**Hand-over after the visit to the cinema and fairground buyer**

They want a countertop popcorn machine: corn popped in oil, in a heated and stirred kettle inside a clear-sided cabinet. Customers watch from the front; one operator works from the rear. We would build 1,500 a year.

What they need:
- 230 g of corn per batch, and room for 30 litres of popped corn. The first batch can go in within 4 minutes of switching on.
- An ordinary 120 V, 60 Hz, 15 A outlet, of which a lasting load may take 12 A.
- It stands on a 560 x 510 mm cart top under a shelf 900 mm up. Nothing but the cord may be wider or deeper than 700 mm. Two people lift it: 40 kg at most.
- Popped corn must leave the kettle by itself while hot oil stays in. Swelling corn pushes with about 2 N.
- The rest is emptied with one hand and under 30 N. In an oily pan, corn slides only on slopes above 30 degrees.
- Staff tug at things. A 50 N sideways pull must not bring the kettle down.
- The kettle comes out for washing without tools. No screws or threads where food lies.
- With one heat control failed, the oil stays under 350 C.
- A 12 mm test finger must not reach the turning drive during popping.
- Steam, salt, oil mist and daily detergent. It will go for UL 197 and NSF/ANSI 4 approval.

Factory cost: 450 dollars. The maker is a sheet-metal shop with 25,000 dollars for all tooling and four fitters, none of them a toolmaker.

# The design

## What the outlet, the shelf and the corn allow

The outlet gives 12 A x 120 V = 1,440 W. A 14 W stirrer motor and a 65 W lamp leave 1,361 W, so the heater is 1,350 W and the total is 1,429 / 120 = 11.9 A.

Heater, spreader plate, clamp ring and pot floor store about 0.9 kJ/K. Heating them by 200 K takes 0.9 x 200 / 1.35 = 133 s before losses; I expect about 170 s.

The cart top suggests a base of 500 x 450 mm. Inside the glass that leaves about 482 x 439 mm, where 30 litres lie 142 mm deep.

Three loads matter on the kettle, which I put at about 6 kg: its weight, a 50 N tug on the grip, and the grip let go at full tilt.

## Main choices

| Question | Taken | Rejected, and why |
|---|---|---|
| Emptying | Tilt sideways by 120° | Tilt by 90°: the wall, tapered 7°, falls only 7°. A trap in the floor: a seal in hot oil, where the heater has to sit |
| Stirrer drive | Fixed motor above; its gears part as the kettle tips | Motor below: the shaft needs an oil seal through the hot floor. Motor on the kettle: 0.5 kg more to lift out, in the steam |
| Cabinet | Four grooved posts, glass slid in | Bonded glass: jigs and curing time for four fitters |
| Heating | Bought ring clamped to an aluminium plate | Element cast into the plate: a mould from a small tooling budget |
| Kettle's outer shell | Spun | Drawn: a second press tool |
| Rear doors | 4 mm acrylic, 0.38 kg each | Tempered glass: 0.80 kg, every hole drilled before tempering |

At 120° the pot's wall falls 120 - 90 + 7 = 37°, enough for the corn to slide. The grip's end then hangs about 255 mm above the cart, 34 mm over 30 litres of levelled corn. That sets the rim's height of 475 mm.

The kettle hangs 45 mm left of the middle. The grip sweeps a 227 mm radius about the pivot and stays about 50 mm from the right pane; a centred kettle would leave about 6 mm. The lamp fits beside the drive, which keeps the height at 788 mm.

## A kettle that lifts off but stays hung

Two 3 mm stainless hangers carry 12 mm pivots in slots that slant at 35°. Each slot ends in a pocket 3 mm deep, whose upright wall stops a pivot from riding up the slot. To remove the kettle, the operator untwists its plug, tips it 25°, lifts it 3 mm and slides it out.

A shoulder on the front pivot and a hub on the rear one lie outside the hangers with 1 mm of play, so the kettle ties the hangers together and both share a sideways pull.

The pivots sit 8 mm right of the kettle's centre, so its weight returns it to level, where an arm of the rear bracket rests on a silicone bumper. Stop pins end the tilt at 120°.

Letting go of the grip is the hard case: I estimate up to 450 N on the bumper. The arm's folded face takes it 18.5 mm from the bracket's mid-plane: 450 x 18.5 / (30 x 3² / 6) = 185 MPa, close to annealed 304's yield of about 205 MPa. Two nuts on the bumper take up any set. As the load is a guess, repeated drops must show that the set comes to rest; otherwise the face has to be wider than 30 mm.

## A drive that parts

The 60 rpm motor turns the shaft at 60 x 19 / 29 = 39 rpm. The gear rolls sideways off the pinion as the kettle tips.

The tooth force is 0.8 N m / 14.25 mm = 56 N. It presses the shaft's top into an acetal seat held by a spring. The spring has about 4.1 N/mm and is fitted 16 mm short, so it holds with 65 N and stays still in normal running. If a dropped kettle swings past level, the seat can give 16 mm.

In the pot, a loose weight stands on the floor, carries the stir rod 1.5 mm above it and can rise 5.5 mm over kernels. Its pin rides in the shaft's open fork and slides off for washing. The collar in the pot is welded, and the bush's thread lies above the bridge, out of the food.

A guard surrounds the gears. Its slot behind the shaft is 11.5 mm wide, less than the finger. The gear's exit is shut by a shield on the kettle's bridge, which swings out with the gear.

## Letting corn out and keeping oil in

Two 0.8 mm flaps lie loose on the rim. Each weighs 1.3 N, with its centre 48 mm from the hinge and its edge 110 mm: 1.3 x 48 / 110 = 0.6 N at the edge lifts it, or 1.3 N at its centre.

## Heat with a second line of defence

Thermostat (220 C) and hand-reset cut-out (280 C) are in series, screwed to the plate inside the heater ring. With the thermostat stuck I estimate 315 C at the pot floor. The terminals end in a junction box under the shell, and a flexible metal conduit leads up to the kettle's plug.

## Materials and processes for a small tooling budget

Most sheet parts are cut and folded without dies of their own. Tooling money goes to the pot, the extrusions, the spinning former and the grip.

| Pieces | Material | Process and what it asks |
|---|---|---|
| Base, canopy | Steel DC01, 1 mm | Laser, round the edges, brake, powder coat; open corners |
| Deck, ceiling, drop panel, boxes, guard | Stainless 304, 1 to 1.5 mm | Laser, brake; bend reliefs, the drop panel's edges rounded |
| Hangers, brackets, bridge | 304, 3 mm | Laser, brake; pockets in the cut outline |
| Flaps, crossbar | 304, 0.8 and 1 mm | Laser, curl; slits beside the flaps' knuckles |
| Pot | 304, 1.2 mm | Deep draw; tapered wall, 8 mm floor radius |
| Shell | 304, 1 mm | Spin; widens toward the rim |
| Posts | Aluminium 6063-T6 | Extrude, saw, tap; port at tap size |
| Glass channels | Silicone | Extrude; one section |
| Doors; gear block, seat | Acrylic; acetal | Laser, drill |
| Heater plate; clamp ring | Aluminium 5052; 304 | Laser; the plate's threads are drilled and tapped |
| Pivots, weight; bush | 304; phosphor bronze | Turn |
| Gear; pinion | 303; phosphor bronze | Turn, hob |
| Shaft, handle, rods | 304 bar | Saw; mill or bend |
| Grip; seat spring | Silicone; 304 wire | Mould; coil |

Bought: tempered panes, heater, heat controls, motor, lamp and holder, switches, breaker, twist-lock plug and socket, conduit fittings, hinges, catches, feet, gasket, bumper and fasteners.

## Building from two ends

1. Weld the handle to the rear pivot, pivots and rim studs to the brackets, and these and the other studs to the pot. Add heater, controls, gasket, shell and junction box.
2. Fit flaps, bridge and stirrer with two thumb nuts.
3. Screw feet, posts and deck to the base, slide in the panes, seal the deck, hang the doors.
4. On the bench, fit hangers, motor, lamp, the doors' stops and wiring to the ceiling. Hang the kettle, level it by the bumper, then fit pinion and guard.
5. Lower this head onto the posts, fit the canopy, test earth and cut-off.

## Check against the brief

| Target | Verdict |
|---|---|
| 230 g batch | To be tested; the pot holds 3.5 litres |
| 30 litres popped | Met: 142 mm deep, below the grip's sweep |
| Ready in 4 minutes | To be tested; estimate 170 s |
| 12 A | Not shown: 11.9 A at the rated watts, but a heater above 1,361 W, under 1% over its rating, would exceed it. Its order must make that the upper limit |
| Cart top, shelf | Met: base 500 x 450 on 560 x 510 mm, height 788 under 900 mm |
| 700 mm wide and deep | Met: canopy 603 x 524 mm. With the doors at 90° the depth, measured from the middle, is 448 + 245 = 693 mm. For this the front of canopy and ceiling stands 35 mm further in than the rear; with equal overhangs it would be 728 mm. Rubber feet under the ceiling stop the doors at 100°, within the canopy's width; folded right back they would make it about 890 mm wide |
| 40 kg | To be weighed; estimate 33.1 kg |
| Corn gets out at 2 N | To be tested; a flap opens with 0.6 N at its edge or about 1.3 N at its centre, but needs over 2 N within about 30 mm of its hinge |
| Hot oil stays in | To be tested; the flaps have no seal |
| Slope above 30° | Met: 37° |
| Under 30 N to empty | To be tested; estimate 12 N |
| 50 N sideways pull | Missed until the slots have latches: at about 12° of tilt a pivot may lift out above 60 N. That is too close with hot oil in the kettle: each slot needs a latch that holds its pivot until a hand releases it, stays open while both hands lift the kettle, and shuts by itself once the pivot is back. Its shape and its place on the hanger have to be worked out |
| Out without tools; no threads in food | Threads: met; the pot's collar is welded, the bush's thread is above the bridge, and the deck's screws sit 19 mm below its top. Lifting off takes no tools; the way out past the rear hanger and the drop panel is to be tested, and so is the reach past the kettle to the front latch |
| Under 350 C | To be tested; estimate 315 C |
| 12 mm finger | To be tested with the kettle level. Below the guard 121 mm of smooth shaft turns bare; if the buyer counts it as drive, it needs a fixed sleeve |
| UL 197, NSF/ANSI 4 | To be tested |
| 450 dollars | Not costed; served by folded sheet, one press tool, the spun shell and bought electrics |
| 25,000 dollars of tooling; 1,500 a year | Not shown: tool quotes and the four fitters' hours per machine are needed before release |
| Steam, salt, oil mist, detergent | To be tested, above all the paint on the steel base and canopy, and the acrylic doors for crazing |

Trade-offs I accept, save where I name a change:
- With the kettle tipped, the turning pinion can be touched. The doors have no interlock. A switch that only the level kettle closes must stop the motor. Its place, out of steam and oil, and its leads have to be worked out; whether the gear still finds its mesh with the pinion at rest has to be tested.
- The ceiling sags by an estimated 1.8 mm, which leaves 0.5 mm over the gear's hub. This gap must be measured with the kettle hung; if it closes, gear and pinion have to sit lower.
- The conduit brushes the left pane during a dump, and the cord hangs close beyond the left door's stop. The rubbing stays open: the conduit needs a new run or a smooth sleeve to spare the tempered glass.
- The stops meet the doors 38 mm from the hinges, close above the upper one. A 50 N push at a knob presses there with 50 x 202 / 38 = 266 N; whether the acrylic bears it has to be tested.
- The gears run dry above the kettle, and resetting the cut-out takes a screwdriver. The gears' wear, and a way to keep its dust from falling through the guard's slot into food, have to be worked out.
- The gasket's squeeze, the hold on the kettle's lead, and the seat spring's life if often pressed home, are unproven. The lead's hold must pass a pull test, since a conduit that slips from its gland leaves live wires to take the tug.
- Left square, the cut edges of canopy, base and drop panel could cut hands. They are rounded on the flat blanks, before folding and painting, which adds bench time.

The model below still lacks the latches and the motor's switch. Both, and the lead's pull test, hold up its release because people could be hurt.

design.py (build123d, millimetres) builds the pieces and their assembly, and ends with product, the parts list, where each made piece names the folder of its shop programs. Its other words: bodies: what moves as one, the first standing still; joins: how the copies of a body hold; joints: a tree, each at 0 in the pose drawn; holds_by: the pair that keeps a setting, or hand, or load; stops: copies that meet at the end of a range; couples: gears, screws, belts and cables; springs: their two ends; cables: drawn only; order: each copy with the way it comes from, and how far; show: about six seconds of the product at work; comes_out: pulls right out; seat: steadied by a rider; yearly: how many are made in a year; spec: the ratings, loads, sizes and flows of such a product. Part 1 of 3:

FILE: design.py
from math import acos, asin, atan2, ceil, cos, degrees, hypot, pi, radians, sin, tan

from build123d import *


# Cabinet
SHEET = 1
BASE_W, BASE_D, BASE_H = 500, 450, 74
FOOT_H, FOOT_INSET, FOOT_SEAT = 12, (25, 55), 3.4
POST, POST_WALL, GROOVE = 20, 1.5, 10
PORT, PORT_D, PORT_TAP = 5, 4.2, 15  # screw port of the post
OUT_X, OUT_Y = BASE_W / 2 - 2 * SHEET, BASE_D / 2 - 2 * SHEET  # outer faces of the posts
IN_X, IN_Y = OUT_X - POST, OUT_Y - POST
POST_Z, DECK_Z, CEILING_Z = FOOT_H + SHEET, 79, 664
POST_H = CEILING_Z - POST_Z
GLASS, GROOVE_W, PANE_PLAY = 4, 7, 2
CHANNEL_WALL, CHANNEL_FLOOR, CHANNEL_LIP = 1.2, 1.5, (0.2, 1.5)  # on the glass it spreads to 6.8
CHANNEL_W = GLASS + 2 * CHANNEL_WALL
PANE_X, PANE_Y = OUT_X - POST_WALL - GROOVE_W / 2, OUT_Y - POST_WALL - GROOVE_W / 2
GLAZED_H, FRONT_RAIL, SIDE_RAIL = CEILING_Z - DECK_Z - PANE_PLAY, 2 * IN_X - PANE_PLAY, 2 * IN_Y - PANE_PLAY
SEAL_W, SEAL_H = 6, 2
DECK_SCREW_X, DECK_SCREW_Z = 120, 60

# Ceiling and canopy
CEILING_T, CEILING_LIP, SWITCH_PANEL, CEILING_NOTCH = 1.5, 20, 45, (20, 6)
CANOPY_W, CANOPY_D, CANOPY_H, SLOPE = 508, 429, 124, 21
CANOPY_Y = 17.5  # the front stands 35 further in than the rear, for the depth with the doors open
CANOPY_SCREW_Y, CANOPY_SCREW_UP = 120, 11
VENT, VENT_PITCH, VENT_COUNT, VENT_AT = (10, 15), (36, 34), 6, (-115, -95)
CORD_X, BREAKER_X, SWITCH_XS, SWITCH_UP = -238, -200, (-150, -105, -60), 22
SWITCH_CUT, SWITCH_ROCK, CORD_CUT = (28.5, 22), 16, (15.9, 14.3)
CORD_D, CORD_BEND = 9.2, 29  # the cord bends on three diameters or more
NOTCH_X, NOTCH_W, NOTCH_H = -145, 220, 44  # bares the switch panel
BLOCK_AT, BLOCK_PITCH, EARTH_ATS = (-150, 110), 40, ((-225, 195), (-225, 110), (-225, 70))
CANOPY_EARTH_AT = (-200, 60)
CONDUIT_AT, CONDUIT_D, CONNECTOR_D, RIB_D, RIB_PITCH = (-192, 150), 13, 16, 2.6, 4.5
SOCKET_D, SOCKET_FLANGE, SOCKET_PITCH, SOCKET_H, KETTLE_PLUG = 39, (63.5, 1.5), 52.4, 34, (34, 40)
BLADE_R, BLADE_T, BLADE_L, BLADE_ARC, BLADE_HOOK, TWIST = 8.75, 1.5, 15, 30, 4, 15  # NEMA L5-15, with three like blades
BLADE_PLAY = 0.25  # all round each blade in the socket
LAMP_X, LAMP_Z, LAMP_L, LAMP_HOLE = 155, 617, 133, 88
HOLDER_BACK, HOLDER_PITCH, HOLDER_BOSS, LAMP_BOX, LAMP_BOX_FOOT = 16, 20, 9, 110, 20
HOLDER_Z = LAMP_Z + LAMP_L + HOLDER_BACK

# Doors and drop panel
DOOR_T, DOOR_Z, DOOR_H, DOOR_GAP = 4, 307, 354, 2
DOOR_OPEN, DOOR_STOP = 100, (38, 12)  # a rubber foot stops the door: its way from the hinge, and its radius at the door's top
HINGE_X, HINGE_ZS, HINGE_L, HINGE_W, HINGE_K, HINGE_HOLES = 224, (397, 627), 25, 27, 4, (8.5, 6.5)  # the upper hinge sits close below the stop
HINGE_Y = OUT_Y + HINGE_K / 2
KNOB_X, KNOB_Z, CATCH_X, CATCH_PITCH, STRIKE_DROP, STRIKE_T = 22, 620, 24, 24, 19, 1.2
CATCH_Y, CATCH_BACK = OUT_Y - DOOR_T - STRIKE_T, 7
ROD_D, ROD_L, ROD_Z, CURL, CURL_PLAY = 6, 416, 89.5, 270, 0.2
ROD_Y = OUT_Y - ROD_D / 2 - CURL_PLAY
PANEL_T, PANEL_W, PANEL_FOOT, PANEL_Z, PANEL_TOP, PANEL_EAR, EAR_W = 1.5, 446, 372, 95, 298, 17, 472
LIP_W, LIP_H, LIP_JOG, DECK_LIP = 434, 10, 45, 92
WING_D, WING_TOP, WING_STOP, STOP_W = 110, 279, (130, 212), 11

# Kettle; heights are measured from the rim
KETTLE_X, RIM_Z, RIM_R, RIM_H = -45, 475, 141, 6
POT_T, POT_DEPTH, POT_R, TAPER = 1.2, 86, 120, 7
POT_Z = -POT_DEPTH - POT_T
PLATE_T, PLATE_R = 5, 95
HEATER_T, HEATER_R, TERMINAL_AT, TERMINAL_H, INSULATOR_H = 8, (63, 85), (15, 72), 22, 12
CLAMP_T, CLAMP_R, CLAMP_GAP, CLAMP_NOTCH = 3, (46, 88), 48, 58
STUD_GRID, SENSOR_GRID, SENSOR_EAR = (90, 70), (24, 92), 1  # thermostat and cut-out sit just inside the heater
NUTS = {3: (5.5, 2.4), 4: (7, 3.2), 5: (8, 4.7), 6: (10, 5.2), 16: (24, 8)}  # across flats, height
THIN_NUT, LOCK_NUTS = 2.5, {3: 4, 4: 5, 5: 6.2}  # heights
WASHERS = {3: (3.2, 6, 0.4), 5: (5.3, 10, 0.6), 16: (17, 26, 1.2)}  # bore, across, thickness
CLAMP_Z = POT_Z - PLATE_T - HEATER_T - CLAMP_T
SHELL_Z = CLAMP_Z - THIN_NUT - NUTS[5][1] - SHEET
SHELL_R, SHELL_FLANGE = 115, 137
SHELL_HOLE, SHELL_PORT = 36, 25  # inside the junction box
GASKET_T, GASKET_FITTED, GASKET_R = 6, 3.9, (130, 136)
BOX_W, BOX_L, BOX_H, BOX_TAB, BOX_SCREW_Y, BOX_ENTRY = 74, 180, 53, (54, 14), 99, (20, 14)
BRACKET_T, BRACKET_W, BRACKET_Y, BRACKET_DROP, LUG_X = 3, 40, 146, 28, -30
PAD_W, PAD_R, RIM_STUD_Y = 56, (122, 137), 129.5  # the bracket's foot on the rim
BRIDGE_T, BRIDGE_W = 3, 40
CROSSBAR_W, LID_T, LID_R, LID_EDGE = 58, 0.8, 137, 30
LID_PIN_X, LID_PIN_Y, LID_PIN_D, LID_PIN_L, KNUCKLE, SLIT = 26.5, 85, 2, 40, 20, (2, 12)
LID_PIN_Z, BRIDGE_Z = BRACKET_T - LID_PIN_D / 2, BRACKET_T + SHEET
BRIDGE_TOP = BRIDGE_Z + BRIDGE_T
LID_STOP, LID_STOP_H = 80, 11  # short of the flap's dead centre
TAB_ANGLE, TAB_W, TAB_H, TAB_L = -45, 24, 14, 9
PIVOT_X, PIVOT_Z, PIVOT_D, SPIGOT_D, PIVOT_L = 8, -11, 12, 10, 14
SPIGOT = SPIGOT_D - 0.05
SHOULDER_D, SHOULDER_L = 16, 3  # on the front pivot, outside the hanger
HUB_D, HUB_L, NECK_L, HANDLE_Y = 20, 31, 5, 172
HANDLE_D, HANDLE_TAIL, HANDLE_RISE, HANDLE_ANGLE, HANDLE_BEND, HANDLE_REACH = 9.5, 12, 41, 45, 20, 110  # cold-drawn rod
GRIP_L, GRIP_D, GUARD_D, GUARD_Z = 85, 18, 27, 6
GRIP_STRETCH, GRIP_DEPTH, BEAD_D, BEAD_L = 0.5, 76, 11.5, 3
BORE_R, POCKET_R = (HANDLE_D - GRIP_STRETCH) / 2, (BEAD_D - GRIP_STRETCH) / 2
GRIP_HOLE = [(0, GRIP_DEPTH + 2), (POCKET_R, GRIP_DEPTH), (POCKET_R, GRIP_DEPTH - BEAD_L), (BORE_R, GRIP_DEPTH - BEAD_L - 1), (BORE_R, 0)]
HANGER_T, HANGER_W, HANGER_Y, HANGER_DROP, SLOT_ANGLE, SLOT_PLAY = 3, 50, 147, 31, 35, 0.3
SLOT_DROP, SLOT_LIP_R = 3, 2  # the slot ends in a pocket behind the pivot
HANGER_OVER, HANGER_FLANGE, FLANGE_Z = 58, 8, 73
HANGER_HEAD, HANGER_FOOT, BOLT_XS = (190, 8), 20, (-80, -12, 12, 80)
STOP_AT, STOP_D, STOP_L, TILT = (20, 22), 5, 8, 120
BUMPER_AT, BUMPER_Y, BUMPER_D, BUMPER_H, BUMPER_STUD, BUMPER_SET = (-36, -95), 163, (25, 21), 25, (6, 18), 7  # the level stop
ANVIL, ARM_W, HANGER_BULGE = 30, 32, 7
BUMPER_SEAT = BUMPER_AT[0] + BUMPER_H + BUMPER_SET
TRANSIT_AT, TAG, TAG_R, TAG_HOLE, TAG_LEAN, TAG_T = (-15, -12), (19, 62), 1, 7, 6, 0.5

# Stirrer
SHAFT_D, SHAFT_CLEAR, SHAFT_TOP, FLAT, FLAT_L = 10, 12, 661, 1, 10
SHAFT_Z = RIM_Z - POT_DEPTH + SHAFT_CLEAR
SHAFT_L = SHAFT_TOP - SHAFT_Z
BORE, BUSH_D, BUSH_PITCH, BUSH_L, BUSH_HEAD, BUSH_SEAT, BUSH_RELIEF = 10.1, 16, 1.5, 18, (22, 6), 3, (13.6, 3)
BUSH_THREAD = BUSH_L - BUSH_SEAT - BUSH_RELIEF[1]
WEIGHT_D, WEIGHT_BORE, WEIGHT_H, WEIGHT_RISE, STIR_D, STIR_L, STIR_Z = 25, 10.5, 34, 5.5, 4, 206, 3.5
DRIVE_PIN_D, DRIVE_PIN_L, DRIVE_PIN_Z, KEYWAY_W = 4, 24, 22, 4.4  # the weight's pin rides in the shaft's open fork, and slides off it for cleaning
KEYWAY_L = DRIVE_PIN_Z + DRIVE_PIN_D / 2 + WEIGHT_RISE - SHAFT_CLEAR
COLLAR_D, COLLAR_H, END_PLAY = 20, 10, 0.3
MODULE, GEAR_TEETH, PINION_TEETH, BACKLASH, PRESSURE = 1.5, 29, 19, 0.2, 20
GEAR_Z, GEAR_FACE, GEAR_HUB, GEAR_HUB_H = 654, 8, 22, 9  # the gears hang hub up from GEAR_Z
MOTOR_SHAFT, MOTOR_SHAFT_L, MOTOR_FLAT_L = 8, 25, 18
MESH = 90  # the gear rolls into mesh sideways and can run past the pinion; the tooth force holds the shaft in its seat
MOTOR_AT = Vector(MODULE * (GEAR_TEETH + PINION_TEETH) / 2, 0).rotate(Axis.Z, MESH)
MOTOR_X, MOTOR_Y, MOTOR_PITCH, MOTOR_EAR, MOTOR_HOLE = KETTLE_X + MOTOR_AT.X, MOTOR_AT.Y, 72, 1.5, 14
GUIDE_T, GUIDE_W, GUIDE_L, GUIDE_AT, GUIDE_SCREW = 8, 134, 84, (-23, 16), (-12, -18)
SEAT_L, SEAT_W, SEAT_X, SEAT_DROP, OVERRUN = 14, 14, -3.5, 4.4, 16  # the seat gives way only when a dropped kettle swings past level
SEAT_ROD_D, SEAT_ROD_L, SEAT_ROD_IN, SEAT_FIT = 4, 80, 8, 0.1  # the rod is so much tight in the seat, and loose in the block
SPRING_D, SPRING_WIRE, SPRING_COILS, SPRING_FREE, SPRING_L = 8.4, 1.4, 24, 76, 60  # 65 N as fitted, more than the motor's tooth force
SEAT_BACK = SEAT_X - SEAT_L
SPRING_X = SEAT_BACK - SPRING_L
COVER_TAIL, COVER_TAB, COVER_LIP, COVER_CHEEK, COVER_SLOT = 18, 18, 31, (24, 24), (14, 11.5)  # the tail is room for the seat's rod
COVER_W, COVER_L, COVER_AT = GUIDE_W + COVER_TAIL + 4, GUIDE_L + 2, (GUIDE_AT[0] - COVER_TAIL / 2, GUIDE_AT[1])
COVER_Z, COVER_SCREW_X = GEAR_Z - GEAR_HUB_H - GEAR_FACE - 10, -6
STEM_W, NECK_W, STEM_TAPER, STEM_L, STEM_LEAN = 36, 10, 104, 131, 5.5  # the bridge's arm, which carries the shield
SHIELD_ANGLE, SHIELD_W, SHIELD_H, SHIELD_AT, SHIELD_TONGUE = 45, 44, 23, (2, 21), 6  # it stays clear of the pinion

CLEAR = {3: 3.4, 4: 4.5, 5: 5.5, 6: 6.6}
CLINCH_HOLE, CHAMFER, STUD_FLANGE, TERMINAL_T = 5.4, 0.5, 1, 0.8
WASHER_T = WASHERS[5][2]
UP = (Align.CENTER, Align.CENTER, Align.MIN)
DOWN = (Align.CENTER, Align.CENTER, Align.MAX)
FLAP = (Align.CENTER, Align.MIN)
SIDES = (-1, 1)
SIN, COS = sin(radians(SLOPE)), cos(radians(SLOPE))


def edge(plane, x, y, turn=0):
    """A place on a sheet's underside where a bend starts; its y points off the sheet."""
    return Plane(plane.location * Pos(x, y) * Rot(0, 0, turn))


def beyond(start, t, angle, radius=None):
    """The plane of the flange that follows a bend."""
    lift = t + (radius or t) if angle > 0 else -(radius or t)
    return Plane(start.location * Pos(0, 0, lift) * Rot(angle, 0, 0) * Pos(0, 0, -lift))


def fold(start, width, t, angle, radius=None):
    """Adds a bend, up if the angle is positive, and gives the plane of its flange."""
    lift = t + (radius or t) if angle > 0 else -(radius or t)
    section = Face.make_rect(width, t, Plane(start.from_local_coords((0, 0, t / 2)), start.x_dir, start.y_dir))
    revolve(section, Axis(start.from_local_coords((0, 0, lift)), start.x_dir * (1 if angle > 0 else -1)), abs(angle))
    return beyond(start, t, angle, radius)


def rim(plane, half_x, half_y):
    """Rear, left, front and right edge of a rectangle, each with its length."""
    return [(edge(plane, 0, half_y), 2 * half_x), (edge(plane, -half_x, 0, 90), 2 * half_y),
            (edge(plane, 0, -half_y, 180), 2 * half_x), (edge(plane, half_x, 0, -90), 2 * half_y)]


def grid(pitch_x, pitch_y):
    return [(i * pitch_x / 2, j * pitch_y / 2) for i in SIDES for j in SIDES]


PORTS = grid(2 * (OUT_X - PORT), 2 * (OUT_Y - PORT))
FEET = grid(BASE_W - 2 * FOOT_INSET[0], BASE_D - 2 * FOOT_INSET[1])
CANOPY_SET = 2 * SHEET * tan(radians(90 - SLOPE) / 2)
CANOPY_RIM = rim(Plane(Pos(0, CANOPY_Y, CANOPY_H - SHEET)), CANOPY_W / 2 - CANOPY_SET, CANOPY_D / 2 - CANOPY_SET)
CEILING_GROW = CANOPY_H * SIN / COS - SHEET / COS - 2 * CEILING_T * tan(radians(90 + SLOPE) / 2)
CEILING_RIM = rim(Plane(Pos(0, CANOPY_Y, 0)), CANOPY_W / 2 + CEILING_GROW, CANOPY_D / 2 + CEILING_GROW)
REAR, LEFT, _, RIGHT = (beyond(start, CEILING_T, 90 + SLOPE).location for start, _ in CEILING_RIM)
CANOPY_SCREWS = [wall * Pos(s * CANOPY_SCREW_Y, CANOPY_SCREW_UP, -SHEET) * Rot(180, 0, 0) for wall in (LEFT, RIGHT) for s in SIDES]
HANGER_YS = (-HANGER_Y - HANGER_T, HANGER_Y)
HANGER_HOLES = [(KETTLE_X + x, y + 2 * HANGER_T + HANGER_FOOT / 2) for y in HANGER_YS for x in BOLT_XS]
COVER_HOLES = [(KETTLE_X + COVER_SCREW_X, COVER_AT[1] + s * (COVER_L + COVER_TAB + 6 * SHEET) / 2) for s in SIDES]
MOTOR_HOLES = [(MOTOR_X + s * MOTOR_PITCH / 2, MOTOR_Y) for s in SIDES]
GUIDE_HOLE = (KETTLE_X + GUIDE_SCREW[0], GUIDE_SCREW[1])
DOOR_STOP_AT = Vector(-DOOR_STOP[0], DOOR_STOP[1] - HINGE_K / 2).rotate(Axis.Z, -DOOR_OPEN)  # from the right hinge
DOOR_STOPS = [(s * (HINGE_X + DOOR_STOP_AT.X), HINGE_Y + DOOR_STOP_AT.Y) for s in SIDES]
LAMP_BOX_HOLES = [(LAMP_X, s * (LAMP_BOX + LAMP_BOX_FOOT + 2 * SHEET) / 2) for s in SIDES]
SOCKET_HOLES = [(CONDUIT_AT[0], CONDUIT_AT[1] + s * SOCKET_PITCH / 2) for s in SIDES]
RIM_STUDS = [(0, s * RIM_STUD_Y) for s in SIDES]
SHELL_PORTS = [at for s in SIDES for at in ((0, s * SENSOR_GRID[1] / 2), (s * TERMINAL_AT[0], TERMINAL_AT[1]))]
BLOCK_HOLES = [(BLOCK_AT[0] + s * BLOCK_PITCH / 2, BLOCK_AT[1]) for s in SIDES]
CATCH_HOLES = [(i * CATCH_X + j * CATCH_PITCH / 2, CATCH_Y - CATCH_BACK) for i in SIDES for j in SIDES]
GRIP_AT = Pos(0, 0, HANDLE_RISE) * Rot(0, 90 - HANDLE_ANGLE, 0) * Pos(0, 0, HANDLE_REACH)
HINGE_ROWS = [z + s * HINGE_HOLES[1] for z in HINGE_ZS for s in SIDES]
STRIKE_HOLES = [(CATCH_X + s * CATCH_PITCH / 2, CEILING_Z - STRIKE_DROP) for s in SIDES]


# Cabinet
def make_base():
    with BuildPart() as base:
        with BuildSketch():
            Rectangle(2 * OUT_X, 2 * OUT_Y)
            with Locations(PORTS + FEET):
                Circle(CLEAR[5] / 2, mode=Mode.SUBTRACT)
        extrude(amount=SHEET)
        for k, (start, length) in enumerate(rim(Plane.XY, OUT_X, OUT_Y)):
            with BuildSketch(fold(start, length, SHEET, 90)):
                Rectangle(length + 1.5 if k % 2 else BASE_W, BASE_H - 2 * SHEET, align=FLAP)
                if k == 0:
                    with Locations([(s * DECK_SCREW_X, DECK_SCREW_Z - FOOT_H - 2 * SHEET) for s in SIDES]):
                        Circle(CLEAR[4] / 2, mode=Mode.SUBTRACT)
            extrude(amount=SHEET)
    return base.part


def post_section(rear):
    """Seen from above, with the outer corner at the origin; a rear post has a plain leg along x."""
    with BuildSketch() as section:
        corner = (Align.MIN, Align.MIN)
        Rectangle(GROOVE, POST, align=corner)
        Rectangle(POST, POST_WALL if rear else GROOVE, align=corner)
        with Locations((POST_WALL, POST - GROOVE)):
            Rectangle(GROOVE_W, GROOVE, align=corner, mode=Mode.SUBTRACT)
        with Locations((POST - GROOVE, POST_WALL)):
            Rectangle(GROOVE, GROOVE_W, align=corner, mode=Mode.SUBTRACT)
        fillet([v for v in section.vertices() if POST in (round(v.X), round(v.Y)) or hypot(v.X, v.Y) < 1], 0.5)
        with Locations((PORT, PORT)):
            Circle(PORT_D / 2, mode=Mode.SUBTRACT)
    return section.sketch


def make_post(hinge_rows=()):
    with BuildPart() as post:
        extrude(post_section(bool(hinge_rows)), POST_H)
        with Locations((PORT, PORT, 0), (PORT, PORT, POST_H - PORT_TAP)):
            Cylinder(5 / 2, PORT_TAP, align=UP, mode=Mode.SUBTRACT)  # M5
        for z in hinge_rows:
            with Locations(Pos(OUT_X - HINGE_X - HINGE_HOLES[0], 0, z) * Rot(90, 0, 0)):
                Hole(CLEAR[3] / 2)
    return post.part


RIGHT_ROWS, LEFT_ROWS = [z - POST_Z for z in HINGE_ROWS], [CEILING_Z - z for z in HINGE_ROWS]


def make_right_rear_post():
    return make_post(RIGHT_ROWS)


def make_left_rear_post():
    return make_post(LEFT_ROWS)  # the same profile, end for end

def make_deck():
    t, half_x, half_y = SHEET, OUT_X - 2 * SHEET, OUT_Y - 2 * SHEET
    top = Plane.XY.offset(-t)
    knuckle = (ROD_L - PANEL_FOOT) / 2 - 0.5
    apron = PANEL_FOOT - 3
    lip = IN_X - ROD_L / 2 - 3
    with BuildPart() as deck:
        with BuildSketch(top):
            with Locations((0, -half_y)):
                Rectangle(2 * half_x, half_y + OUT_Y - t - CURL_PLAY, align=FLAP)
            for x, y in grid(2 * OUT_X, 2 * OUT_Y):  # notches round the posts
                with Locations((x, y)):
                    Rectangle(2 * GROOVE + 1, 2 * POST + 1, mode=Mode.SUBTRACT)
                    Rectangle(2 * POST + 1, 2 * GROOVE + 1 if y < 0 else 8 * t, mode=Mode.SUBTRACT)
            with Locations((0, half_y)):
                Rectangle(apron, t, align=FLAP)
            with Locations([(s * (apron / 2 + 1), OUT_Y) for s in SIDES]):
                SlotOverall(8, 2, rotation=90, mode=Mode.SUBTRACT)  # bend reliefs
        extrude(amount=t)
        for start, length in rim(top, half_x, half_y)[1:]:  # legs that stand in the base
            width = length + 4 * t - 2 * POST - 1
            with BuildSketch(fold(start, width, t, -90)):
                Rectangle(width, DECK_Z - POST_Z - 2 * t, align=FLAP)
            extrude(amount=t)
        with BuildSketch(fold(edge(top, 0, OUT_Y - t), apron, t, -90)):
            Rectangle(apron, DECK_Z - DECK_SCREW_Z + 10, align=FLAP)
            with Locations([(s * DECK_SCREW_X, DECK_Z - DECK_SCREW_Z - 2 * t) for s in SIDES]):
                Circle(CLINCH_HOLE / 2, mode=Mode.SUBTRACT)
        extrude(amount=t)
        for s in SIDES:  # rear lip, with a knuckle that is closed on the rod
            width = knuckle + 2.5 + lip
            wall = fold(edge(top, s * (IN_X - 0.5 - width / 2), OUT_Y - t - CURL_PLAY), width, t, 90)
            with BuildSketch(wall):
                Rectangle(width, 5, align=FLAP)
                with Locations((s * (width - lip) / 2, 0)):
                    Rectangle(lip, DECK_LIP - DECK_Z - t, align=FLAP)
                with Locations((s * (knuckle - width) / 2, 0)):
                    Rectangle(knuckle, ROD_Z - DECK_Z - t, align=FLAP)
            extrude(amount=t)
            fold(edge(wall, s * (knuckle - width) / 2, ROD_Z - DECK_Z - t), knuckle, t, CURL, ROD_D / 2)
    return deck.part

def make_drop_panel():
    """In the cabinet's heights, with its outer face on z = 0 and the inside up."""
    t, half = PANEL_T, PANEL_W / 2 - 2 * PANEL_T
    with BuildPart() as panel:
        with BuildSketch():
            with Locations((0, PANEL_Z)):
                Rectangle(2 * half, PANEL_TOP - PANEL_Z, align=FLAP)
            with Locations((0, ROD_Z)):
                Rectangle(PANEL_FOOT, PANEL_Z - ROD_Z, align=FLAP)
            with Locations((0, PANEL_TOP - PANEL_EAR)):
                Rectangle(EAR_W, PANEL_EAR, align=FLAP)
            with Locations([(s * (LIP_W / 2 + 1), PANEL_TOP) for s in SIDES]):
                SlotOverall(6, 2, rotation=90, mode=Mode.SUBTRACT)  # bend reliefs
            with Locations([(s * half, WING_TOP + 1) for s in SIDES]):
                SlotOverall(6, 2, mode=Mode.SUBTRACT)
        extrude(amount=t)
        fold(edge(Plane.XY, 0, ROD_Z, 180), PANEL_FOOT, t, CURL, ROD_D / 2 + CURL_PLAY)
        step = (DOOR_T + t - 3 * t * (1 - cos(radians(LIP_JOG)))) / sin(radians(LIP_JOG))
        slant = fold(edge(Plane.XY, 0, PANEL_TOP), LIP_W, t, LIP_JOG)
        with BuildSketch(slant):
            Rectangle(LIP_W, step, align=FLAP)
        extrude(amount=t)
        with BuildSketch(fold(edge(slant, 0, step), LIP_W, t, -LIP_JOG)) as lip:  # the doors shut over it
            Rectangle(LIP_W, LIP_H, align=FLAP)
            fillet(lip.vertices().group_by(Axis.Y)[-1], LIP_H - 1)
        extrude(amount=t)
        mid, root = (PANEL_Z + WING_TOP) / 2, WING_TOP - PANEL_Z
        low, high = (z - mid for z in WING_STOP)
        for s in SIDES:
            wing = fold(edge(Plane.XY, s * half, mid, -s * 90), root, t, 90)
            with BuildSketch(wing):
                outline = [(root / 2, 0), (root / 2, 6), (-low, WING_D), (-high, WING_D), (-root / 2, 6), (-root / 2, 0)]
                Polygon([(s * x, y) for x, y in outline][::s], align=None)
            extrude(amount=t)
            with BuildSketch(fold(edge(wing, -s * (low + high) / 2, WING_D), high - low, t, -90)) as stop:
                Rectangle(high - low, STOP_W, align=FLAP)
                fillet(stop.vertices().group_by(Axis.Y)[-1], 2)
            extrude(amount=t)
    return panel.part


def make_rod(d, length):
    with BuildPart() as rod:
        Cylinder(d / 2, length)
        chamfer(rod.edges().filter_by(GeomType.CIRCLE), CHAMFER)
    return rod.part


def make_panel_rod():
    return make_rod(ROD_D, ROD_L)


def channel_section():
    with BuildSketch() as section:
        Rectangle(CHANNEL_W, GROOVE, align=FLAP)
        with Locations((0, CHANNEL_FLOOR)):
            Rectangle(GLASS, GROOVE - CHANNEL_FLOOR - CHANNEL_LIP[1], align=FLAP, mode=Mode.SUBTRACT)
            Rectangle(GLASS - 2 * CHANNEL_LIP[0], GROOVE, align=FLAP, mode=Mode.SUBTRACT)
    return section.sketch


def make_channel(length):
    with BuildPart() as channel:
        extrude(channel_section(), length / 2, both=True)
    return channel.part


def make_pane(rail):
    with BuildPart() as pane:
        Box(rail + 2 * (GROOVE - CHANNEL_FLOOR), GLASS, GLAZED_H - 2 * CHANNEL_FLOOR)
    return pane.part


def make_deck_seal():  # a bead of sealant round the deck, against channels, posts and the base's rear wall
    half_x, front, rear = PANE_X - CHANNEL_W / 2, CHANNEL_W / 2 - PANE_Y, OUT_Y + SHEET
    with BuildPart() as seal:
        with BuildSketch():
            with Locations((0, (front + rear) / 2)):
                Rectangle(2 * half_x, rear - front)
                Rectangle(2 * (half_x - SEAL_W), rear - front - 2 * SEAL_W, mode=Mode.SUBTRACT)
            for x, y in grid(2 * OUT_X, 2 * OUT_Y):
                with Locations((x, y)):
                    Rectangle(2 * GROOVE, 2 * POST, mode=Mode.SUBTRACT)
                    Rectangle(2 * POST if y < 0 else 2 * OUT_X - PANEL_FOOT - 1, 2 * (GROOVE if y < 0 else POST_WALL), mode=Mode.SUBTRACT)
        extrude(amount=SEAL_H)
        chamfer(seal.faces().sort_by(Axis.Z)[-1].inner_wires()[0].edges(), SEAL_H - 0.5)
        add(make_deck(), mode=Mode.SUBTRACT)
    return seal.part


def make_door():
    with BuildPart() as door:
        with BuildSketch():
            with Locations((DOOR_GAP / 2, DOOR_Z)):
                RectangleRounded(IN_X - 1.5 * DOOR_GAP, DOOR_H, 2, align=(Align.MIN, Align.MIN))
            with Locations([(HINGE_X - HINGE_HOLES[0], z) for z in HINGE_ROWS] + STRIKE_HOLES):
                Circle(CLEAR[3] / 2, mode=Mode.SUBTRACT)
            with Locations((KNOB_X, KNOB_Z)):
                Circle(CLEAR[5] / 2, mode=Mode.SUBTRACT)
        extrude(amount=DOOR_T)
    return door.part


def make_strike():
    with BuildPart() as strike:
        with BuildSketch():
            with Locations((0, 5)):
                RectangleRounded(34, 20, 2)
            with GridLocations(CATCH_PITCH, 1, 2, 1):
                Circle(CLEAR[3] / 2, mode=Mode.SUBTRACT)
        extrude(amount=STRIKE_T)
    return strike.part


def make_ceiling():
    t = CEILING_T
    with BuildPart() as ceiling:
        with BuildSketch():
            with Locations((0, CANOPY_Y)):
                Rectangle(CEILING_RIM[0][1], CEILING_RIM[1][1])
                with Locations(grid(CEILING_RIM[0][1], CEILING_RIM[1][1])):
                    Rectangle(*CEILING_NOTCH, mode=Mode.SUBTRACT)  # the punch passes between the side lips
            for d, places in ((CLEAR[5], PORTS + HANGER_HOLES + DOOR_STOPS), (CLEAR[4], MOTOR_HOLES + [GUIDE_HOLE] + LAMP_BOX_HOLES + SOCKET_HOLES), (CLEAR[3], BLOCK_HOLES + CATCH_HOLES),
                              (CLINCH_HOLE, COVER_HOLES), (MOTOR_HOLE, [(MOTOR_X, MOTOR_Y)]), (LAMP_HOLE, [(LAMP_X, 0)]), (SOCKET_D + 0.5, [CONDUIT_AT])):
                with Locations(places):
                    Circle(d / 2, mode=Mode.SUBTRACT)
        extrude(amount=t)
        for k, (start, length) in enumerate(CEILING_RIM):
            width = length - CEILING_NOTCH[k % 2]
            with BuildSketch(fold(start, width, t, 90 + SLOPE)):
                Trapezoid(width, CEILING_LIP if k else SWITCH_PANEL, 90 - SLOPE, align=FLAP)
                if k % 2:
                    with Locations([(s * CANOPY_SCREW_Y, CANOPY_SCREW_UP) for s in SIDES]):
                        Circle(CLINCH_HOLE / 2, mode=Mode.SUBTRACT)
                if k == 0:
                    with Locations([(x, SWITCH_UP) for x in (BREAKER_X, *SWITCH_XS)]):
                        Rectangle(*SWITCH_CUT, mode=Mode.SUBTRACT)
                    with Locations((CORD_X, SWITCH_UP)):
                        add(cord_cut(0), mode=Mode.SUBTRACT)
            extrude(amount=t)
    return ceiling.part


def cord_cut(play):
    with BuildSketch(mode=Mode.PRIVATE) as cut:
        Circle(CORD_CUT[0] / 2 - play)
        Rectangle(CORD_CUT[0], CORD_CUT[1] - 2 * play, mode=Mode.INTERSECT)
    return cut.sketch


def make_canopy():
    drop = CANOPY_H / COS - CANOPY_SET
    with BuildPart() as canopy:
        with BuildSketch(Plane.XY.offset(CANOPY_H - SHEET)):
            with Locations((0, CANOPY_Y)):
                Rectangle(CANOPY_RIM[0][1], CANOPY_RIM[1][1])
            with Locations(VENT_AT), GridLocations(*VENT_PITCH, VENT_COUNT, VENT_COUNT):
                RectangleRounded(*VENT, 2, mode=Mode.SUBTRACT)
        extrude(amount=SHEET)
        for k, (start, length) in enumerate(CANOPY_RIM):  # front and rear cover the edges of the sides
            top = length / 2 + (SHEET * COS - 0.3 if k % 2 else 2 * SHEET * COS)
            with BuildSketch(fold(start, length, SHEET, SLOPE - 90)):
                Polygon((-top, 0), (top, 0), (top + drop * SIN, drop), (-top - drop * SIN, drop), align=None)
                if k == 0:
                    with Locations((NOTCH_X, drop)):
                        RectangleRounded(NOTCH_W, 2 * NOTCH_H, 4, mode=Mode.SUBTRACT)
            extrude(amount=SHEET)
        with Locations(CANOPY_SCREWS):
            Hole(CLEAR[4] / 2, 2 * SHEET)
    return canopy.part


def make_lamp_box():  # shuts the lamp's opening off from the wiring
    t, half = SHEET, LAMP_BOX / 2 - 2 * SHEET
    height = HOLDER_Z - CEILING_Z - CEILING_T - t
    with BuildPart() as box:
        with BuildSketch():
            Rectangle(2 * half, 2 * half)
            Circle(HOLDER_BOSS / 2 + 0.25, mode=Mode.SUBTRACT)
            with GridLocations(1, HOLDER_PITCH, 1, 2):
                Circle(CLEAR[4] / 2, mode=Mode.SUBTRACT)
        extrude(amount=t)
        for k, (start, length) in enumerate(rim(Plane.XY, half, half)):  # the sides cover the edges of front and rear
            wall = fold(start, length, t, -90)
            with BuildSketch(wall):
                Rectangle(LAMP_BOX if k % 2 else length + 1.5, height if k % 2 else height - 2 * t, align=FLAP)
            extrude(amount=t)
            if k % 2 == 0:
                with BuildSketch(fold(edge(wall, 0, height - 2 * t), length + 1.5, t, 90)):
                    Rectangle(length + 1.5, LAMP_BOX_FOOT, align=FLAP)
                    with Locations((0, LAMP_BOX_FOOT / 2)):
                        Circle(CLEAR[4] / 2, mode=Mode.SUBTRACT)
                extrude(amount=t)
    return box.part


# Kettle
def make_hanger(rear=False):
    """x and y are the kettle's x and z. The rear one reaches down behind the kettle and carries the bumper."""
    t, top = HANGER_T, CEILING_Z - RIM_Z - 2 * HANGER_T
    half, flange = HANGER_OVER / 2 - 2 * t, top - HANGER_HEAD[1] - t - FLANGE_Z
    side, seat, low = HANGER_W / 2, BUMPER_SEAT + 2 * t, BUMPER_AT[1] - ANVIL / 2
    with BuildPart() as hanger:
        web = Plane.XY.offset(-t)
        with BuildSketch(web) as outline:
            with Locations((0, -HANGER_DROP)):
                Rectangle(HANGER_W, HANGER_DROP + FLANGE_Z - t, align=FLAP)  # a step relieves the flanges
            if rear:
                Polygon((-side, HANGER_DROP), (-side - HANGER_BULGE, HANGER_DROP / 2), (-side - HANGER_BULGE, -HANGER_DROP),
                        (seat, low + ANVIL + t), (seat, low), (side, low), (side, HANGER_DROP), align=None)
            fillet(outline.vertices().group_by(Axis.Y)[0].sort_by(Axis.X)[rear:], 4)
            Rectangle(2 * half, top, align=FLAP)
            with Locations((0, top - HANGER_HEAD[1])):
                Rectangle(*HANGER_HEAD, align=FLAP)  # spreads the hand's force over the ceiling
            with Locations(Pos(PIVOT_X, PIVOT_Z + SLOT_DROP) * Rot(0, 0, SLOT_ANGLE) * Pos(HANGER_W / 2, 0)):
                SlotCenterToCenter(HANGER_W, PIVOT_D + SLOT_PLAY, mode=Mode.SUBTRACT)
            with Locations((PIVOT_X, PIVOT_Z + SLOT_DROP / 2)):  # the pocket's upright wall keeps the pivot from riding up the slot
                SlotCenterToCenter(SLOT_DROP, PIVOT_D + SLOT_PLAY, rotation=90, mode=Mode.SUBTRACT)
            fillet(outline.vertices().sort_by_distance((side, PIVOT_Z))[0], SLOT_LIP_R)  # the pivot lifts out over it, under the stop pin
            if not rear:
                with Locations(TRANSIT_AT):
                    Circle(CLEAR[5] / 2, mode=Mode.SUBTRACT)
            with Locations(STOP_AT):
                Circle(STOP_D / 2, mode=Mode.SUBTRACT)
        extrude(amount=t)
        for s in SIDES:
            with BuildSketch(fold(edge(web, s * half, FLANGE_Z + flange / 2, -s * 90), flange, t, -90)):
                Rectangle(flange, HANGER_FLANGE, align=FLAP)
            extrude(amount=t)
        with BuildSketch(fold(edge(web, 0, top), HANGER_HEAD[0], t, -90)):  # foot
            Rectangle(HANGER_HEAD[0], HANGER_FOOT, align=FLAP)
            with Locations([(x, HANGER_FOOT / 2) for x in BOLT_XS]):
                Circle(CLEAR[5] / 2, mode=Mode.SUBTRACT)
        extrude(amount=t)
        if rear:
            reach = BUMPER_Y - HANGER_Y - 2 * t
            with BuildSketch(fold(edge(web, seat, BUMPER_AT[1], 90), ANVIL, t, -90)) as tab:
                Rectangle(ANVIL, reach + ANVIL / 2, align=FLAP)
                fillet(tab.vertices().group_by(Axis.Y)[-1], 4)
                with Locations((0, reach)):
                    Circle(CLEAR[6] / 2, mode=Mode.SUBTRACT)
            extrude(amount=t)
    return hanger.part


def make_rear_hanger():
    return make_hanger(rear=True)


def make_tag():
    with BuildPart() as tag:
        with BuildSketch():
            with Locations((0, TAG_HOLE - TAG[1] / 2)):
                RectangleRounded(*TAG, TAG_R)
            Circle(CLEAR[5] / 2, mode=Mode.SUBTRACT)
        extrude(amount=TAG_T)
    return tag.part


def pot_line():
    """The pot's inside, from the axis over the rim."""
    with BuildLine(mode=Mode.PRIVATE) as line:
        floor = POT_R - POT_DEPTH * tan(radians(TAPER))
        FilletPolyline((0, -POT_DEPTH), (floor, -POT_DEPTH), (POT_R, 0), (RIM_R, 0), (RIM_R, -RIM_H), radius=(8, 6, 3.7))
    return line.wire()


def shell_line():
    """The shell's inside, from the centre hole to the flange."""
    floor, top, inner = SHELL_Z + SHEET, -POT_T - GASKET_FITTED, SHELL_R - SHEET
    with BuildLine(mode=Mode.PRIVATE) as line:
        FilletPolyline((SHELL_HOLE / 2, floor), (inner, floor), (inner + (top - floor) * tan(radians(TAPER)), top), (SHELL_FLANGE, top), radius=(4, 4))
    return line.wire()


def make_pot():
    with BuildPart() as pot:
        with BuildSketch(Plane.XZ):
            make_face(pot_line().offset_2d(POT_T, side=Side.RIGHT).edges())
        revolve(axis=Axis.Z)
    return pot.part


def make_shell():
    with BuildPart() as shell:
        with BuildSketch(Plane.XZ):
            make_face(shell_line().offset_2d(SHEET, side=Side.RIGHT).edges())
        revolve(axis=Axis.Z)
        with Locations(Plane.XY.offset(SHELL_Z)):
            with Locations(grid(*STUD_GRID)):
                Hole(CLEAR[5] / 2, 2 * SHEET)
            with Locations((0, BOX_SCREW_Y), (0, -BOX_SCREW_Y)):
                Hole(CLINCH_HOLE / 2, 2 * SHEET)
            with Locations(SHELL_PORTS):  # the terminals of heater, thermostat and cut-out reach into the junction box
                Hole(SHELL_PORT / 2, 2 * SHEET)
    return shell.part


def make_gasket():
    with BuildPart() as gasket:
        with BuildSketch():
            Circle(GASKET_R[1])
            Circle(GASKET_R[0], mode=Mode.SUBTRACT)
        extrude(amount=GASKET_T)
    return gasket.part


def make_heater_plate():
    with BuildPart() as plate:
        with BuildSketch():
            Circle(PLATE_R)
            Circle(11 / 2, mode=Mode.SUBTRACT)  # clears the earth stud's back nut
            with Locations(grid(*STUD_GRID)):
                Circle(7 / 2, mode=Mode.SUBTRACT)  # clears the studs' flanges
            with Locations(grid(*SENSOR_GRID)):
                Circle(3 / 2, mode=Mode.SUBTRACT)  # M3
        extrude(amount=PLATE_T)
    return plate.part


def make_clamp_ring():
    with BuildPart() as ring:
        with BuildSketch():
            Circle(CLAMP_R[1])
            Circle(CLAMP_R[0], mode=Mode.SUBTRACT)
            with Locations((0, -CLAMP_NOTCH)):
                Rectangle(CLAMP_GAP, 2 * CLAMP_R[1], align=FLAP, mode=Mode.SUBTRACT)
            with Locations(grid(*STUD_GRID)):
                Circle(CLEAR[5] / 2, mode=Mode.SUBTRACT)
        extrude(amount=CLAMP_T)
    return ring.part


def make_junction_box():
    t = SHEET
    half_x, half_y = BOX_W / 2 - 2 * t, BOX_L / 2 - 2 * t
    with BuildPart() as box:
        Box(2 * half_x, 2 * half_y, t, align=UP)
        for k, (start, length) in enumerate(rim(Plane.XY, half_x, half_y)):
            wall = fold(start, length, t, 90)
            with BuildSketch(wall):
                Rectangle(length + 1.5 if k % 2 else BOX_W, BOX_H - 2 * t, align=FLAP)
                if k == 1:
                    with Locations((BOX_ENTRY[0], BOX_ENTRY[1] - 2 * t)):
                        Circle((CONNECTOR_D + 0.5) / 2, mode=Mode.SUBTRACT)
                if k % 2 == 0:
                    with Locations((0, BOX_H - 4 * t)):
                        Rectangle(BOX_TAB[0], 2 * t, align=FLAP, mode=Mode.SUBTRACT)
                        with GridLocations(BOX_TAB[0] + 1.5, 1, 2, 1):
                            SlotOverall(5 * t, 1.5, rotation=90, mode=Mode.SUBTRACT)  # bend reliefs
                            Rectangle(1.5, 2 * t, align=FLAP, mode=Mode.SUBTRACT)
            extrude(amount=t)
            if k % 2 == 0:
                with BuildSketch(fold(edge(wall, 0, BOX_H - 4 * t), BOX_TAB[0], t, -90)) as tab:
                    Rectangle(*BOX_TAB, align=FLAP)
                    fillet(tab.vertices().group_by(Axis.Y)[-1], 3)
                    with Locations((0, BOX_SCREW_Y - BOX_L / 2 - t)):
                        Circle(CLEAR[4] / 2, mode=Mode.SUBTRACT)
                extrude(amount=t)
    return box.part

def make_crossbar():
    t, knuckle, between = SHEET, (LID_PIN_L - KNUCKLE) / 2 - 0.5, 2 * LID_PIN_Y - LID_PIN_L - 4
    hinges = grid(2 * LID_PIN_X, 2 * LID_PIN_Y)
    tabs = [(x, y + s * (LID_PIN_L - knuckle) / 2) for x, y in hinges for s in SIDES]
    lean = radians(LID_STOP)
    root = LID_PIN_X + ((2 * t + LID_PIN_D / 2) * cos(lean) + LID_PIN_Z - LID_T - 2 * t) / sin(lean)
    with BuildPart() as bar:
        with BuildSketch():
            RectangleRounded(CROSSBAR_W, 2 * LID_R, 3)
            with Locations(hinges):
                Rectangle(9, LID_PIN_L + 4, mode=Mode.SUBTRACT)
            with Locations([(0, y) for x, y in tabs if x > 0]):
                Rectangle(2 * LID_PIN_X, knuckle)
            with Locations((-root, 0)):
                Rectangle(CROSSBAR_W, between, align=(Align.MAX, Align.CENTER), mode=Mode.SUBTRACT)
            Circle((BUSH_D + 0.5) / 2, mode=Mode.SUBTRACT)
            with Locations(RIM_STUDS):
                Circle(7 / 2, mode=Mode.SUBTRACT)
        extrude(amount=t)
        for x, y in tabs:  # closed on the pins
            fold(edge(Plane.XY, x, y, -90 if x > 0 else 90), knuckle, t, -CURL, LID_PIN_D / 2)
        with BuildSketch(fold(edge(Plane.XY, -root, 0, 90), between, t, LID_STOP)) as lip:  # the left flap opens against it
            Rectangle(between, LID_STOP_H, align=FLAP)
            fillet(lip.vertices().group_by(Axis.Y)[-1], 3)
        extrude(amount=t)
    return bar.part

def make_bridge():  # stiffens the crossbar and holds the stirrer's bush
    """Its arm ends in a shield, which shuts the gear guard's mouth while the gears mesh and swings out with the gear."""
    t = BRIDGE_T
    with BuildPart() as bridge:
        with BuildSketch():
            RectangleRounded(BRIDGE_W, 2 * LID_R, 3)
            Circle(BUSH_D / 2 + 0.1, mode=Mode.SUBTRACT)
            with Locations(RIM_STUDS):
                Circle(CLEAR[5] / 2, mode=Mode.SUBTRACT)
        extrude(amount=t)
        stem = fold(edge(Plane.XY, BRIDGE_W / 2, 0, -90), STEM_W, t, 90 + STEM_LEAN)
        with BuildSketch(stem):
            Polygon((-STEM_W / 2, 0), (STEM_W / 2, 0), (NECK_W / 2, STEM_TAPER), (-NECK_W / 2, STEM_TAPER), align=None)
            Rectangle(NECK_W, STEM_L, align=FLAP)
        extrude(amount=t)
        with BuildSketch(fold(edge(stem, 0, STEM_L), NECK_W, t, -STEM_LEAN - SHIELD_ANGLE)):
            Rectangle(NECK_W, SHIELD_AT[1] + SHIELD_H + SHIELD_TONGUE, align=FLAP)  # the tongue covers the gear block's slot
            with Locations(SHIELD_AT):
                RectangleRounded(SHIELD_W, SHIELD_H, 2, align=FLAP)
        extrude(amount=t)
    return bridge.part


def make_lid(tab=False):
    reach = (LID_R**2 - TAB_W**2 / 4) ** 0.5 + 2 * LID_T
    with BuildPart() as lid:
        with BuildSketch() as outline:
            Circle(LID_R)
            with Locations((LID_EDGE, 0)):
                Rectangle(LID_R, 2 * LID_R, align=(Align.MIN, Align.CENTER), mode=Mode.INTERSECT)
            fillet(outline.vertices().group_by(Axis.X)[0], 5)
            for y in (-LID_PIN_Y, LID_PIN_Y):
                with Locations((LID_PIN_X, y)):
                    Rectangle(SLIT[1], KNUCKLE, align=(Align.MIN, Align.CENTER))
                    with GridLocations(1, KNUCKLE + SLIT[0], 1, 2):
                        SlotOverall(2 * SLIT[1], SLIT[0], mode=Mode.SUBTRACT)
            if tab:
                with Locations(Rot(0, 0, TAB_ANGLE) * Pos(reach, 0)):
                    Rectangle(TAB_W, TAB_W, align=(Align.MAX, Align.CENTER))
        extrude(amount=LID_T)
        for y in (-LID_PIN_Y, LID_PIN_Y):
            fold(edge(Plane.XY, LID_PIN_X, y, 90), KNUCKLE, LID_T, CURL, LID_PIN_Z - LID_T)
        if tab:
            wall = fold(edge(Plane(Rot(0, 0, TAB_ANGLE)), reach, 0, -90), TAB_W, LID_T, 90)
            with BuildSketch(wall):
                Rectangle(TAB_W, TAB_H, align=FLAP)
            extrude(amount=LID_T)
            with BuildSketch(fold(edge(wall, 0, TAB_H), TAB_W, LID_T, -90)) as top:
                Rectangle(TAB_W, TAB_L, align=FLAP)
                fillet(top.vertices().group_by(Axis.Y)[-1], 2)
            extrude(amount=LID_T)
    return lid.part


def make_left_lid():
    return make_lid(tab=True)


def make_bracket(rear=False):
    """Carries a pivot. Its lug meets the stop pin at the dump, and the rear one's arm meets the bumper at level."""
    t, s, left, right = BRACKET_T, 1 if rear else -1, -BRACKET_W / 2, (PAD_W if rear else BRACKET_W) / 2
    middle = (left + right) / 2
    lug = PIVOT_Z + Vector(STOP_AT[0] - PIVOT_X, STOP_AT[1] - PIVOT_Z).rotate(Axis.Z, TILT).Y - STOP_D / 2
    anvil, low = BUMPER_AT[0] - 2 * t, BUMPER_AT[1] - ANVIL / 2
    arm = [(anvil - ARM_W, low + ANVIL), (anvil - ARM_W, low), (anvil, low), (anvil, low + ANVIL + t)] if rear else [(LUG_X, -BRACKET_DROP)]
    outline = [(right, -t), (left, -t), (left, lug), (LUG_X, lug), *arm, (right, -BRACKET_DROP)]
    with BuildPart() as bracket:
        start = edge(Plane.XY, 0, s * (BRACKET_Y - 2 * t), 90 - s * 90)
        with BuildSketch(start):
            with Locations((0, 2 * t - BRACKET_Y)):
                Circle(PAD_R[1])
                with Locations((middle, 0)):
                    Rectangle(right - left, BRACKET_Y - 2 * t, align=FLAP)
                Circle(PAD_R[0], mode=Mode.SUBTRACT)
                Rectangle(PAD_W, BRACKET_Y, align=FLAP, mode=Mode.INTERSECT)
        extrude(amount=t)
        leg = edge(fold(edge(start, middle, 0), right - left, t, -90), -middle, 0)
        with BuildSketch(leg) as cheek:
            Polygon([(s * x, -t - z) for x, z in outline][::-s], align=None)
            fillet(cheek.vertices().group_by(Axis.Y)[-1].sort_by(Axis.X)[:2 - rear], 4)
            for d, (x, z) in [(SPIGOT_D, (PIVOT_X, PIVOT_Z)), (CLEAR[5], TRANSIT_AT)][:2 - rear]:
                with Locations((s * x, -t - z)):
                    Circle(d / 2, mode=Mode.SUBTRACT)
        extrude(amount=t)
        if rear:
            with BuildSketch(fold(edge(leg, anvil, -t - BUMPER_AT[1], -90), ANVIL, t, 90)) as face:
                Rectangle(ANVIL, BUMPER_Y + ANVIL / 2 - BRACKET_Y - t, align=FLAP)
                fillet(face.vertices().group_by(Axis.Y)[-1], 4)
            extrude(amount=t)
    return bracket.part


def make_rear_bracket():
    return make_bracket(rear=True)


def make_front_pivot():
    """Its shoulder, like the rear pivot's hub, keeps it in the hanger, so that the kettle ties the two hangers together."""
    with BuildPart() as pivot:
        with Locations((0, 0, NECK_L)):
            Cylinder(SHOULDER_D / 2, SHOULDER_L, align=UP)
        chamfer(pivot.edges().filter_by(GeomType.CIRCLE), CHAMFER)
        Cylinder(PIVOT_D / 2, PIVOT_L, align=UP)
        Cylinder(SPIGOT / 2, BRACKET_T, align=DOWN)
        chamfer(pivot.edges().group_by(Axis.Z)[0] + pivot.edges().group_by(Axis.Z)[-1], CHAMFER)
    return pivot.part


def make_rear_pivot():
    with BuildPart() as pivot:
        Cylinder(SPIGOT / 2, BRACKET_T, align=DOWN)
        Cylinder(PIVOT_D / 2, NECK_L, align=UP)
        with Locations((0, 0, NECK_L)):
            Cylinder(HUB_D / 2, HUB_L, align=UP)
        chamfer(pivot.edges().group_by(Axis.Z)[0] + pivot.edges().group_by(Axis.Z)[-1], CHAMFER)
        with Locations(Pos(0, 0, HANDLE_Y - BRACKET_Y) * Rot(90, 0, 0)):
            Hole(HANDLE_D / 2)
    return pivot.part


def make_handle():
    with BuildPart() as handle:
        with BuildLine(Plane.XZ):
            reach = Vector(HANDLE_REACH + GRIP_DEPTH, 0).rotate(Axis.Z, HANDLE_ANGLE)
            FilletPolyline((0, -HANDLE_TAIL), (0, HANDLE_RISE), (reach.X, HANDLE_RISE + reach.Y), radius=HANDLE_BEND)
        with BuildSketch(Plane.XY.offset(-HANDLE_TAIL)):
            Circle(HANDLE_D / 2)
        sweep()
        with Locations(GRIP_AT * Pos(0, 0, GRIP_DEPTH)):
            Cylinder(BEAD_D / 2, BEAD_L, align=DOWN)  # upset bead that keeps the grip on
    return handle.part


def make_grip():
    with BuildPart() as grip:
        with BuildSketch(Plane.XZ):
            with BuildLine():
                waist = (GRIP_D / 2 + 1, 24)
                Polyline(*GRIP_HOLE, (GRIP_D / 2 - 2, 0))
                RadiusArc((GRIP_D / 2 - 2, 0), (GUARD_D / 2, GUARD_Z), -7)
                RadiusArc((GUARD_D / 2, GUARD_Z), waist, 60)
                FilletPolyline(waist, (GRIP_D / 2 - 0.5, GRIP_L), (0, GRIP_L), radius=5)
                Line((0, GRIP_L), GRIP_HOLE[0])
            make_face()
        revolve(axis=Axis.Z)
    return grip.part


# Stirrer
def make_shaft():
    with BuildPart() as shaft:
        Cylinder(SHAFT_D / 2, SHAFT_L, align=UP)
        chamfer(shaft.edges().filter_by(GeomType.CIRCLE), CHAMFER)
        with BuildSketch(Plane.YZ):
            SlotOverall(2 * KEYWAY_L, KEYWAY_W, rotation=90)
        extrude(amount=SHAFT_D, both=True, mode=Mode.SUBTRACT)
        with Locations((SHAFT_D / 2, 0, GEAR_Z - GEAR_HUB_H / 2 - SHAFT_Z)):
            Box(2 * FLAT, SHAFT_D, FLAT_L, mode=Mode.SUBTRACT)
    return shaft.part


def make_bush():
    """Its smooth head lies in the pot; thread and nut are above the bridge."""
    with BuildPart() as bush:
        Cylinder(BUSH_HEAD[0] / 2, BUSH_HEAD[1], align=UP)
        Cylinder(BUSH_D / 2, BUSH_SEAT, align=DOWN)
        Cylinder(BUSH_RELIEF[0] / 2, BUSH_L, align=DOWN)
        with Locations((0, 0, -BUSH_L)):
            Cylinder(BUSH_D / 2, BUSH_THREAD, align=UP)  # M16 x 1.5
        chamfer(bush.edges().group_by(Axis.Z)[0], 1)
        chamfer(bush.edges().group_by(Axis.Z)[-1], CHAMFER)
        Hole(BORE / 2)
    return bush.part


def make_weight():
    with BuildPart() as weight:
        Cylinder(WEIGHT_D / 2, WEIGHT_H, align=UP)
        chamfer(weight.edges().filter_by(GeomType.CIRCLE), CHAMFER)
        Hole(WEIGHT_BORE / 2)
        with Locations(Pos(0, 0, STIR_Z) * Rot(0, 90, 0)):
            Hole(STIR_D / 2)
        with Locations(Pos(0, 0, DRIVE_PIN_Z) * Rot(0, 90, 0)):
            Hole(DRIVE_PIN_D / 2)
    return weight.part


def make_stir_rod():
    return make_rod(STIR_D, STIR_L)


def make_spur(teeth, bore):
    pitch = MODULE * teeth / 2
    base, root, tip = pitch * cos(radians(PRESSURE)), pitch - 1.25 * MODULE, pitch + MODULE

    def flank(r, s):
        a, a0 = acos(min(1, base / r)), radians(PRESSURE)
        return Vector(r, 0).rotate(Axis.Z, s * degrees((pi * MODULE / 2 - BACKLASH / 2) / (2 * pitch) + tan(a0) - a0 - tan(a) + a))

    with BuildPart() as gear:
        Cylinder(GEAR_HUB / 2, GEAR_HUB_H, align=UP)
        chamfer(gear.edges().group_by(Axis.Z)[0], CHAMFER)
        with BuildSketch(Plane.XY.offset(GEAR_HUB_H)):
            with BuildSketch(mode=Mode.PRIVATE) as tooth:
                with BuildLine():
                    for s in SIDES:
                        ThreePointArc(flank(base, s), flank((base + tip) / 2, s), flank(tip, s))
                    Line(flank(tip, -1), flank(tip, 1))
                    Polyline(flank(base, -1), flank(root - 1, -1), flank(root - 1, 1), flank(base, 1))
                make_face()
            Circle(root)
            with PolarLocations(0, teeth):
                add(tooth.sketch)
        extrude(amount=GEAR_FACE)
        Hole(bore / 2)
        with Locations(Pos(0, 0, GEAR_HUB_H / 2) * Rot(0, 90, 0)):
            Cylinder(5 / 2, GEAR_HUB, align=UP, mode=Mode.SUBTRACT)  # M5
    return gear.part


def make_gear():
    return make_spur(GEAR_TEETH, SHAFT_D)


def make_pinion():
    return make_spur(PINION_TEETH, MOTOR_SHAFT)


def make_gear_block():
    """Its open slot sets the gears' centres and ends in the seat, which a spring holds against two shoulders."""
    half, mouth = (SHAFT_D + SLOT_PLAY) / 2, GUIDE_AT[0] + GUIDE_W / 2
    with BuildPart() as block:
        with BuildSketch():
            with Locations(GUIDE_AT):
                RectangleRounded(GUIDE_W, GUIDE_L, 6)
            Rectangle(2 * half, 2 * half, mode=Mode.SUBTRACT)
            Polygon((half, -half), (mouth, -SHAFT_D), (mouth, SHAFT_D), (half, half), align=None, mode=Mode.SUBTRACT)
            with Locations((SEAT_X, 0)):
                Rectangle(SEAT_L + OVERRUN, SEAT_W + SLOT_PLAY, align=(Align.MAX, Align.CENTER), mode=Mode.SUBTRACT)
                Rectangle(SEAT_L + SPRING_L, SPRING_D + 1, align=(Align.MAX, Align.CENTER), mode=Mode.SUBTRACT)
            with Locations(GUIDE_SCREW):
                Circle(CLEAR[4] / 2, mode=Mode.SUBTRACT)
            with Locations(MOTOR_AT):
                Circle(MOTOR_HOLE / 2, mode=Mode.SUBTRACT)
                with GridLocations(MOTOR_PITCH, 1, 2, 1):
                    Circle(CLEAR[4] / 2, mode=Mode.SUBTRACT)
        extrude(amount=GUIDE_T)
        with Locations(Pos(SPRING_X, 0, GUIDE_T - SEAT_DROP) * Rot(0, 90, 0)):
            Cylinder((SEAT_ROD_D + SEAT_FIT) / 2, GUIDE_W, align=DOWN, mode=Mode.SUBTRACT)
    return block.part
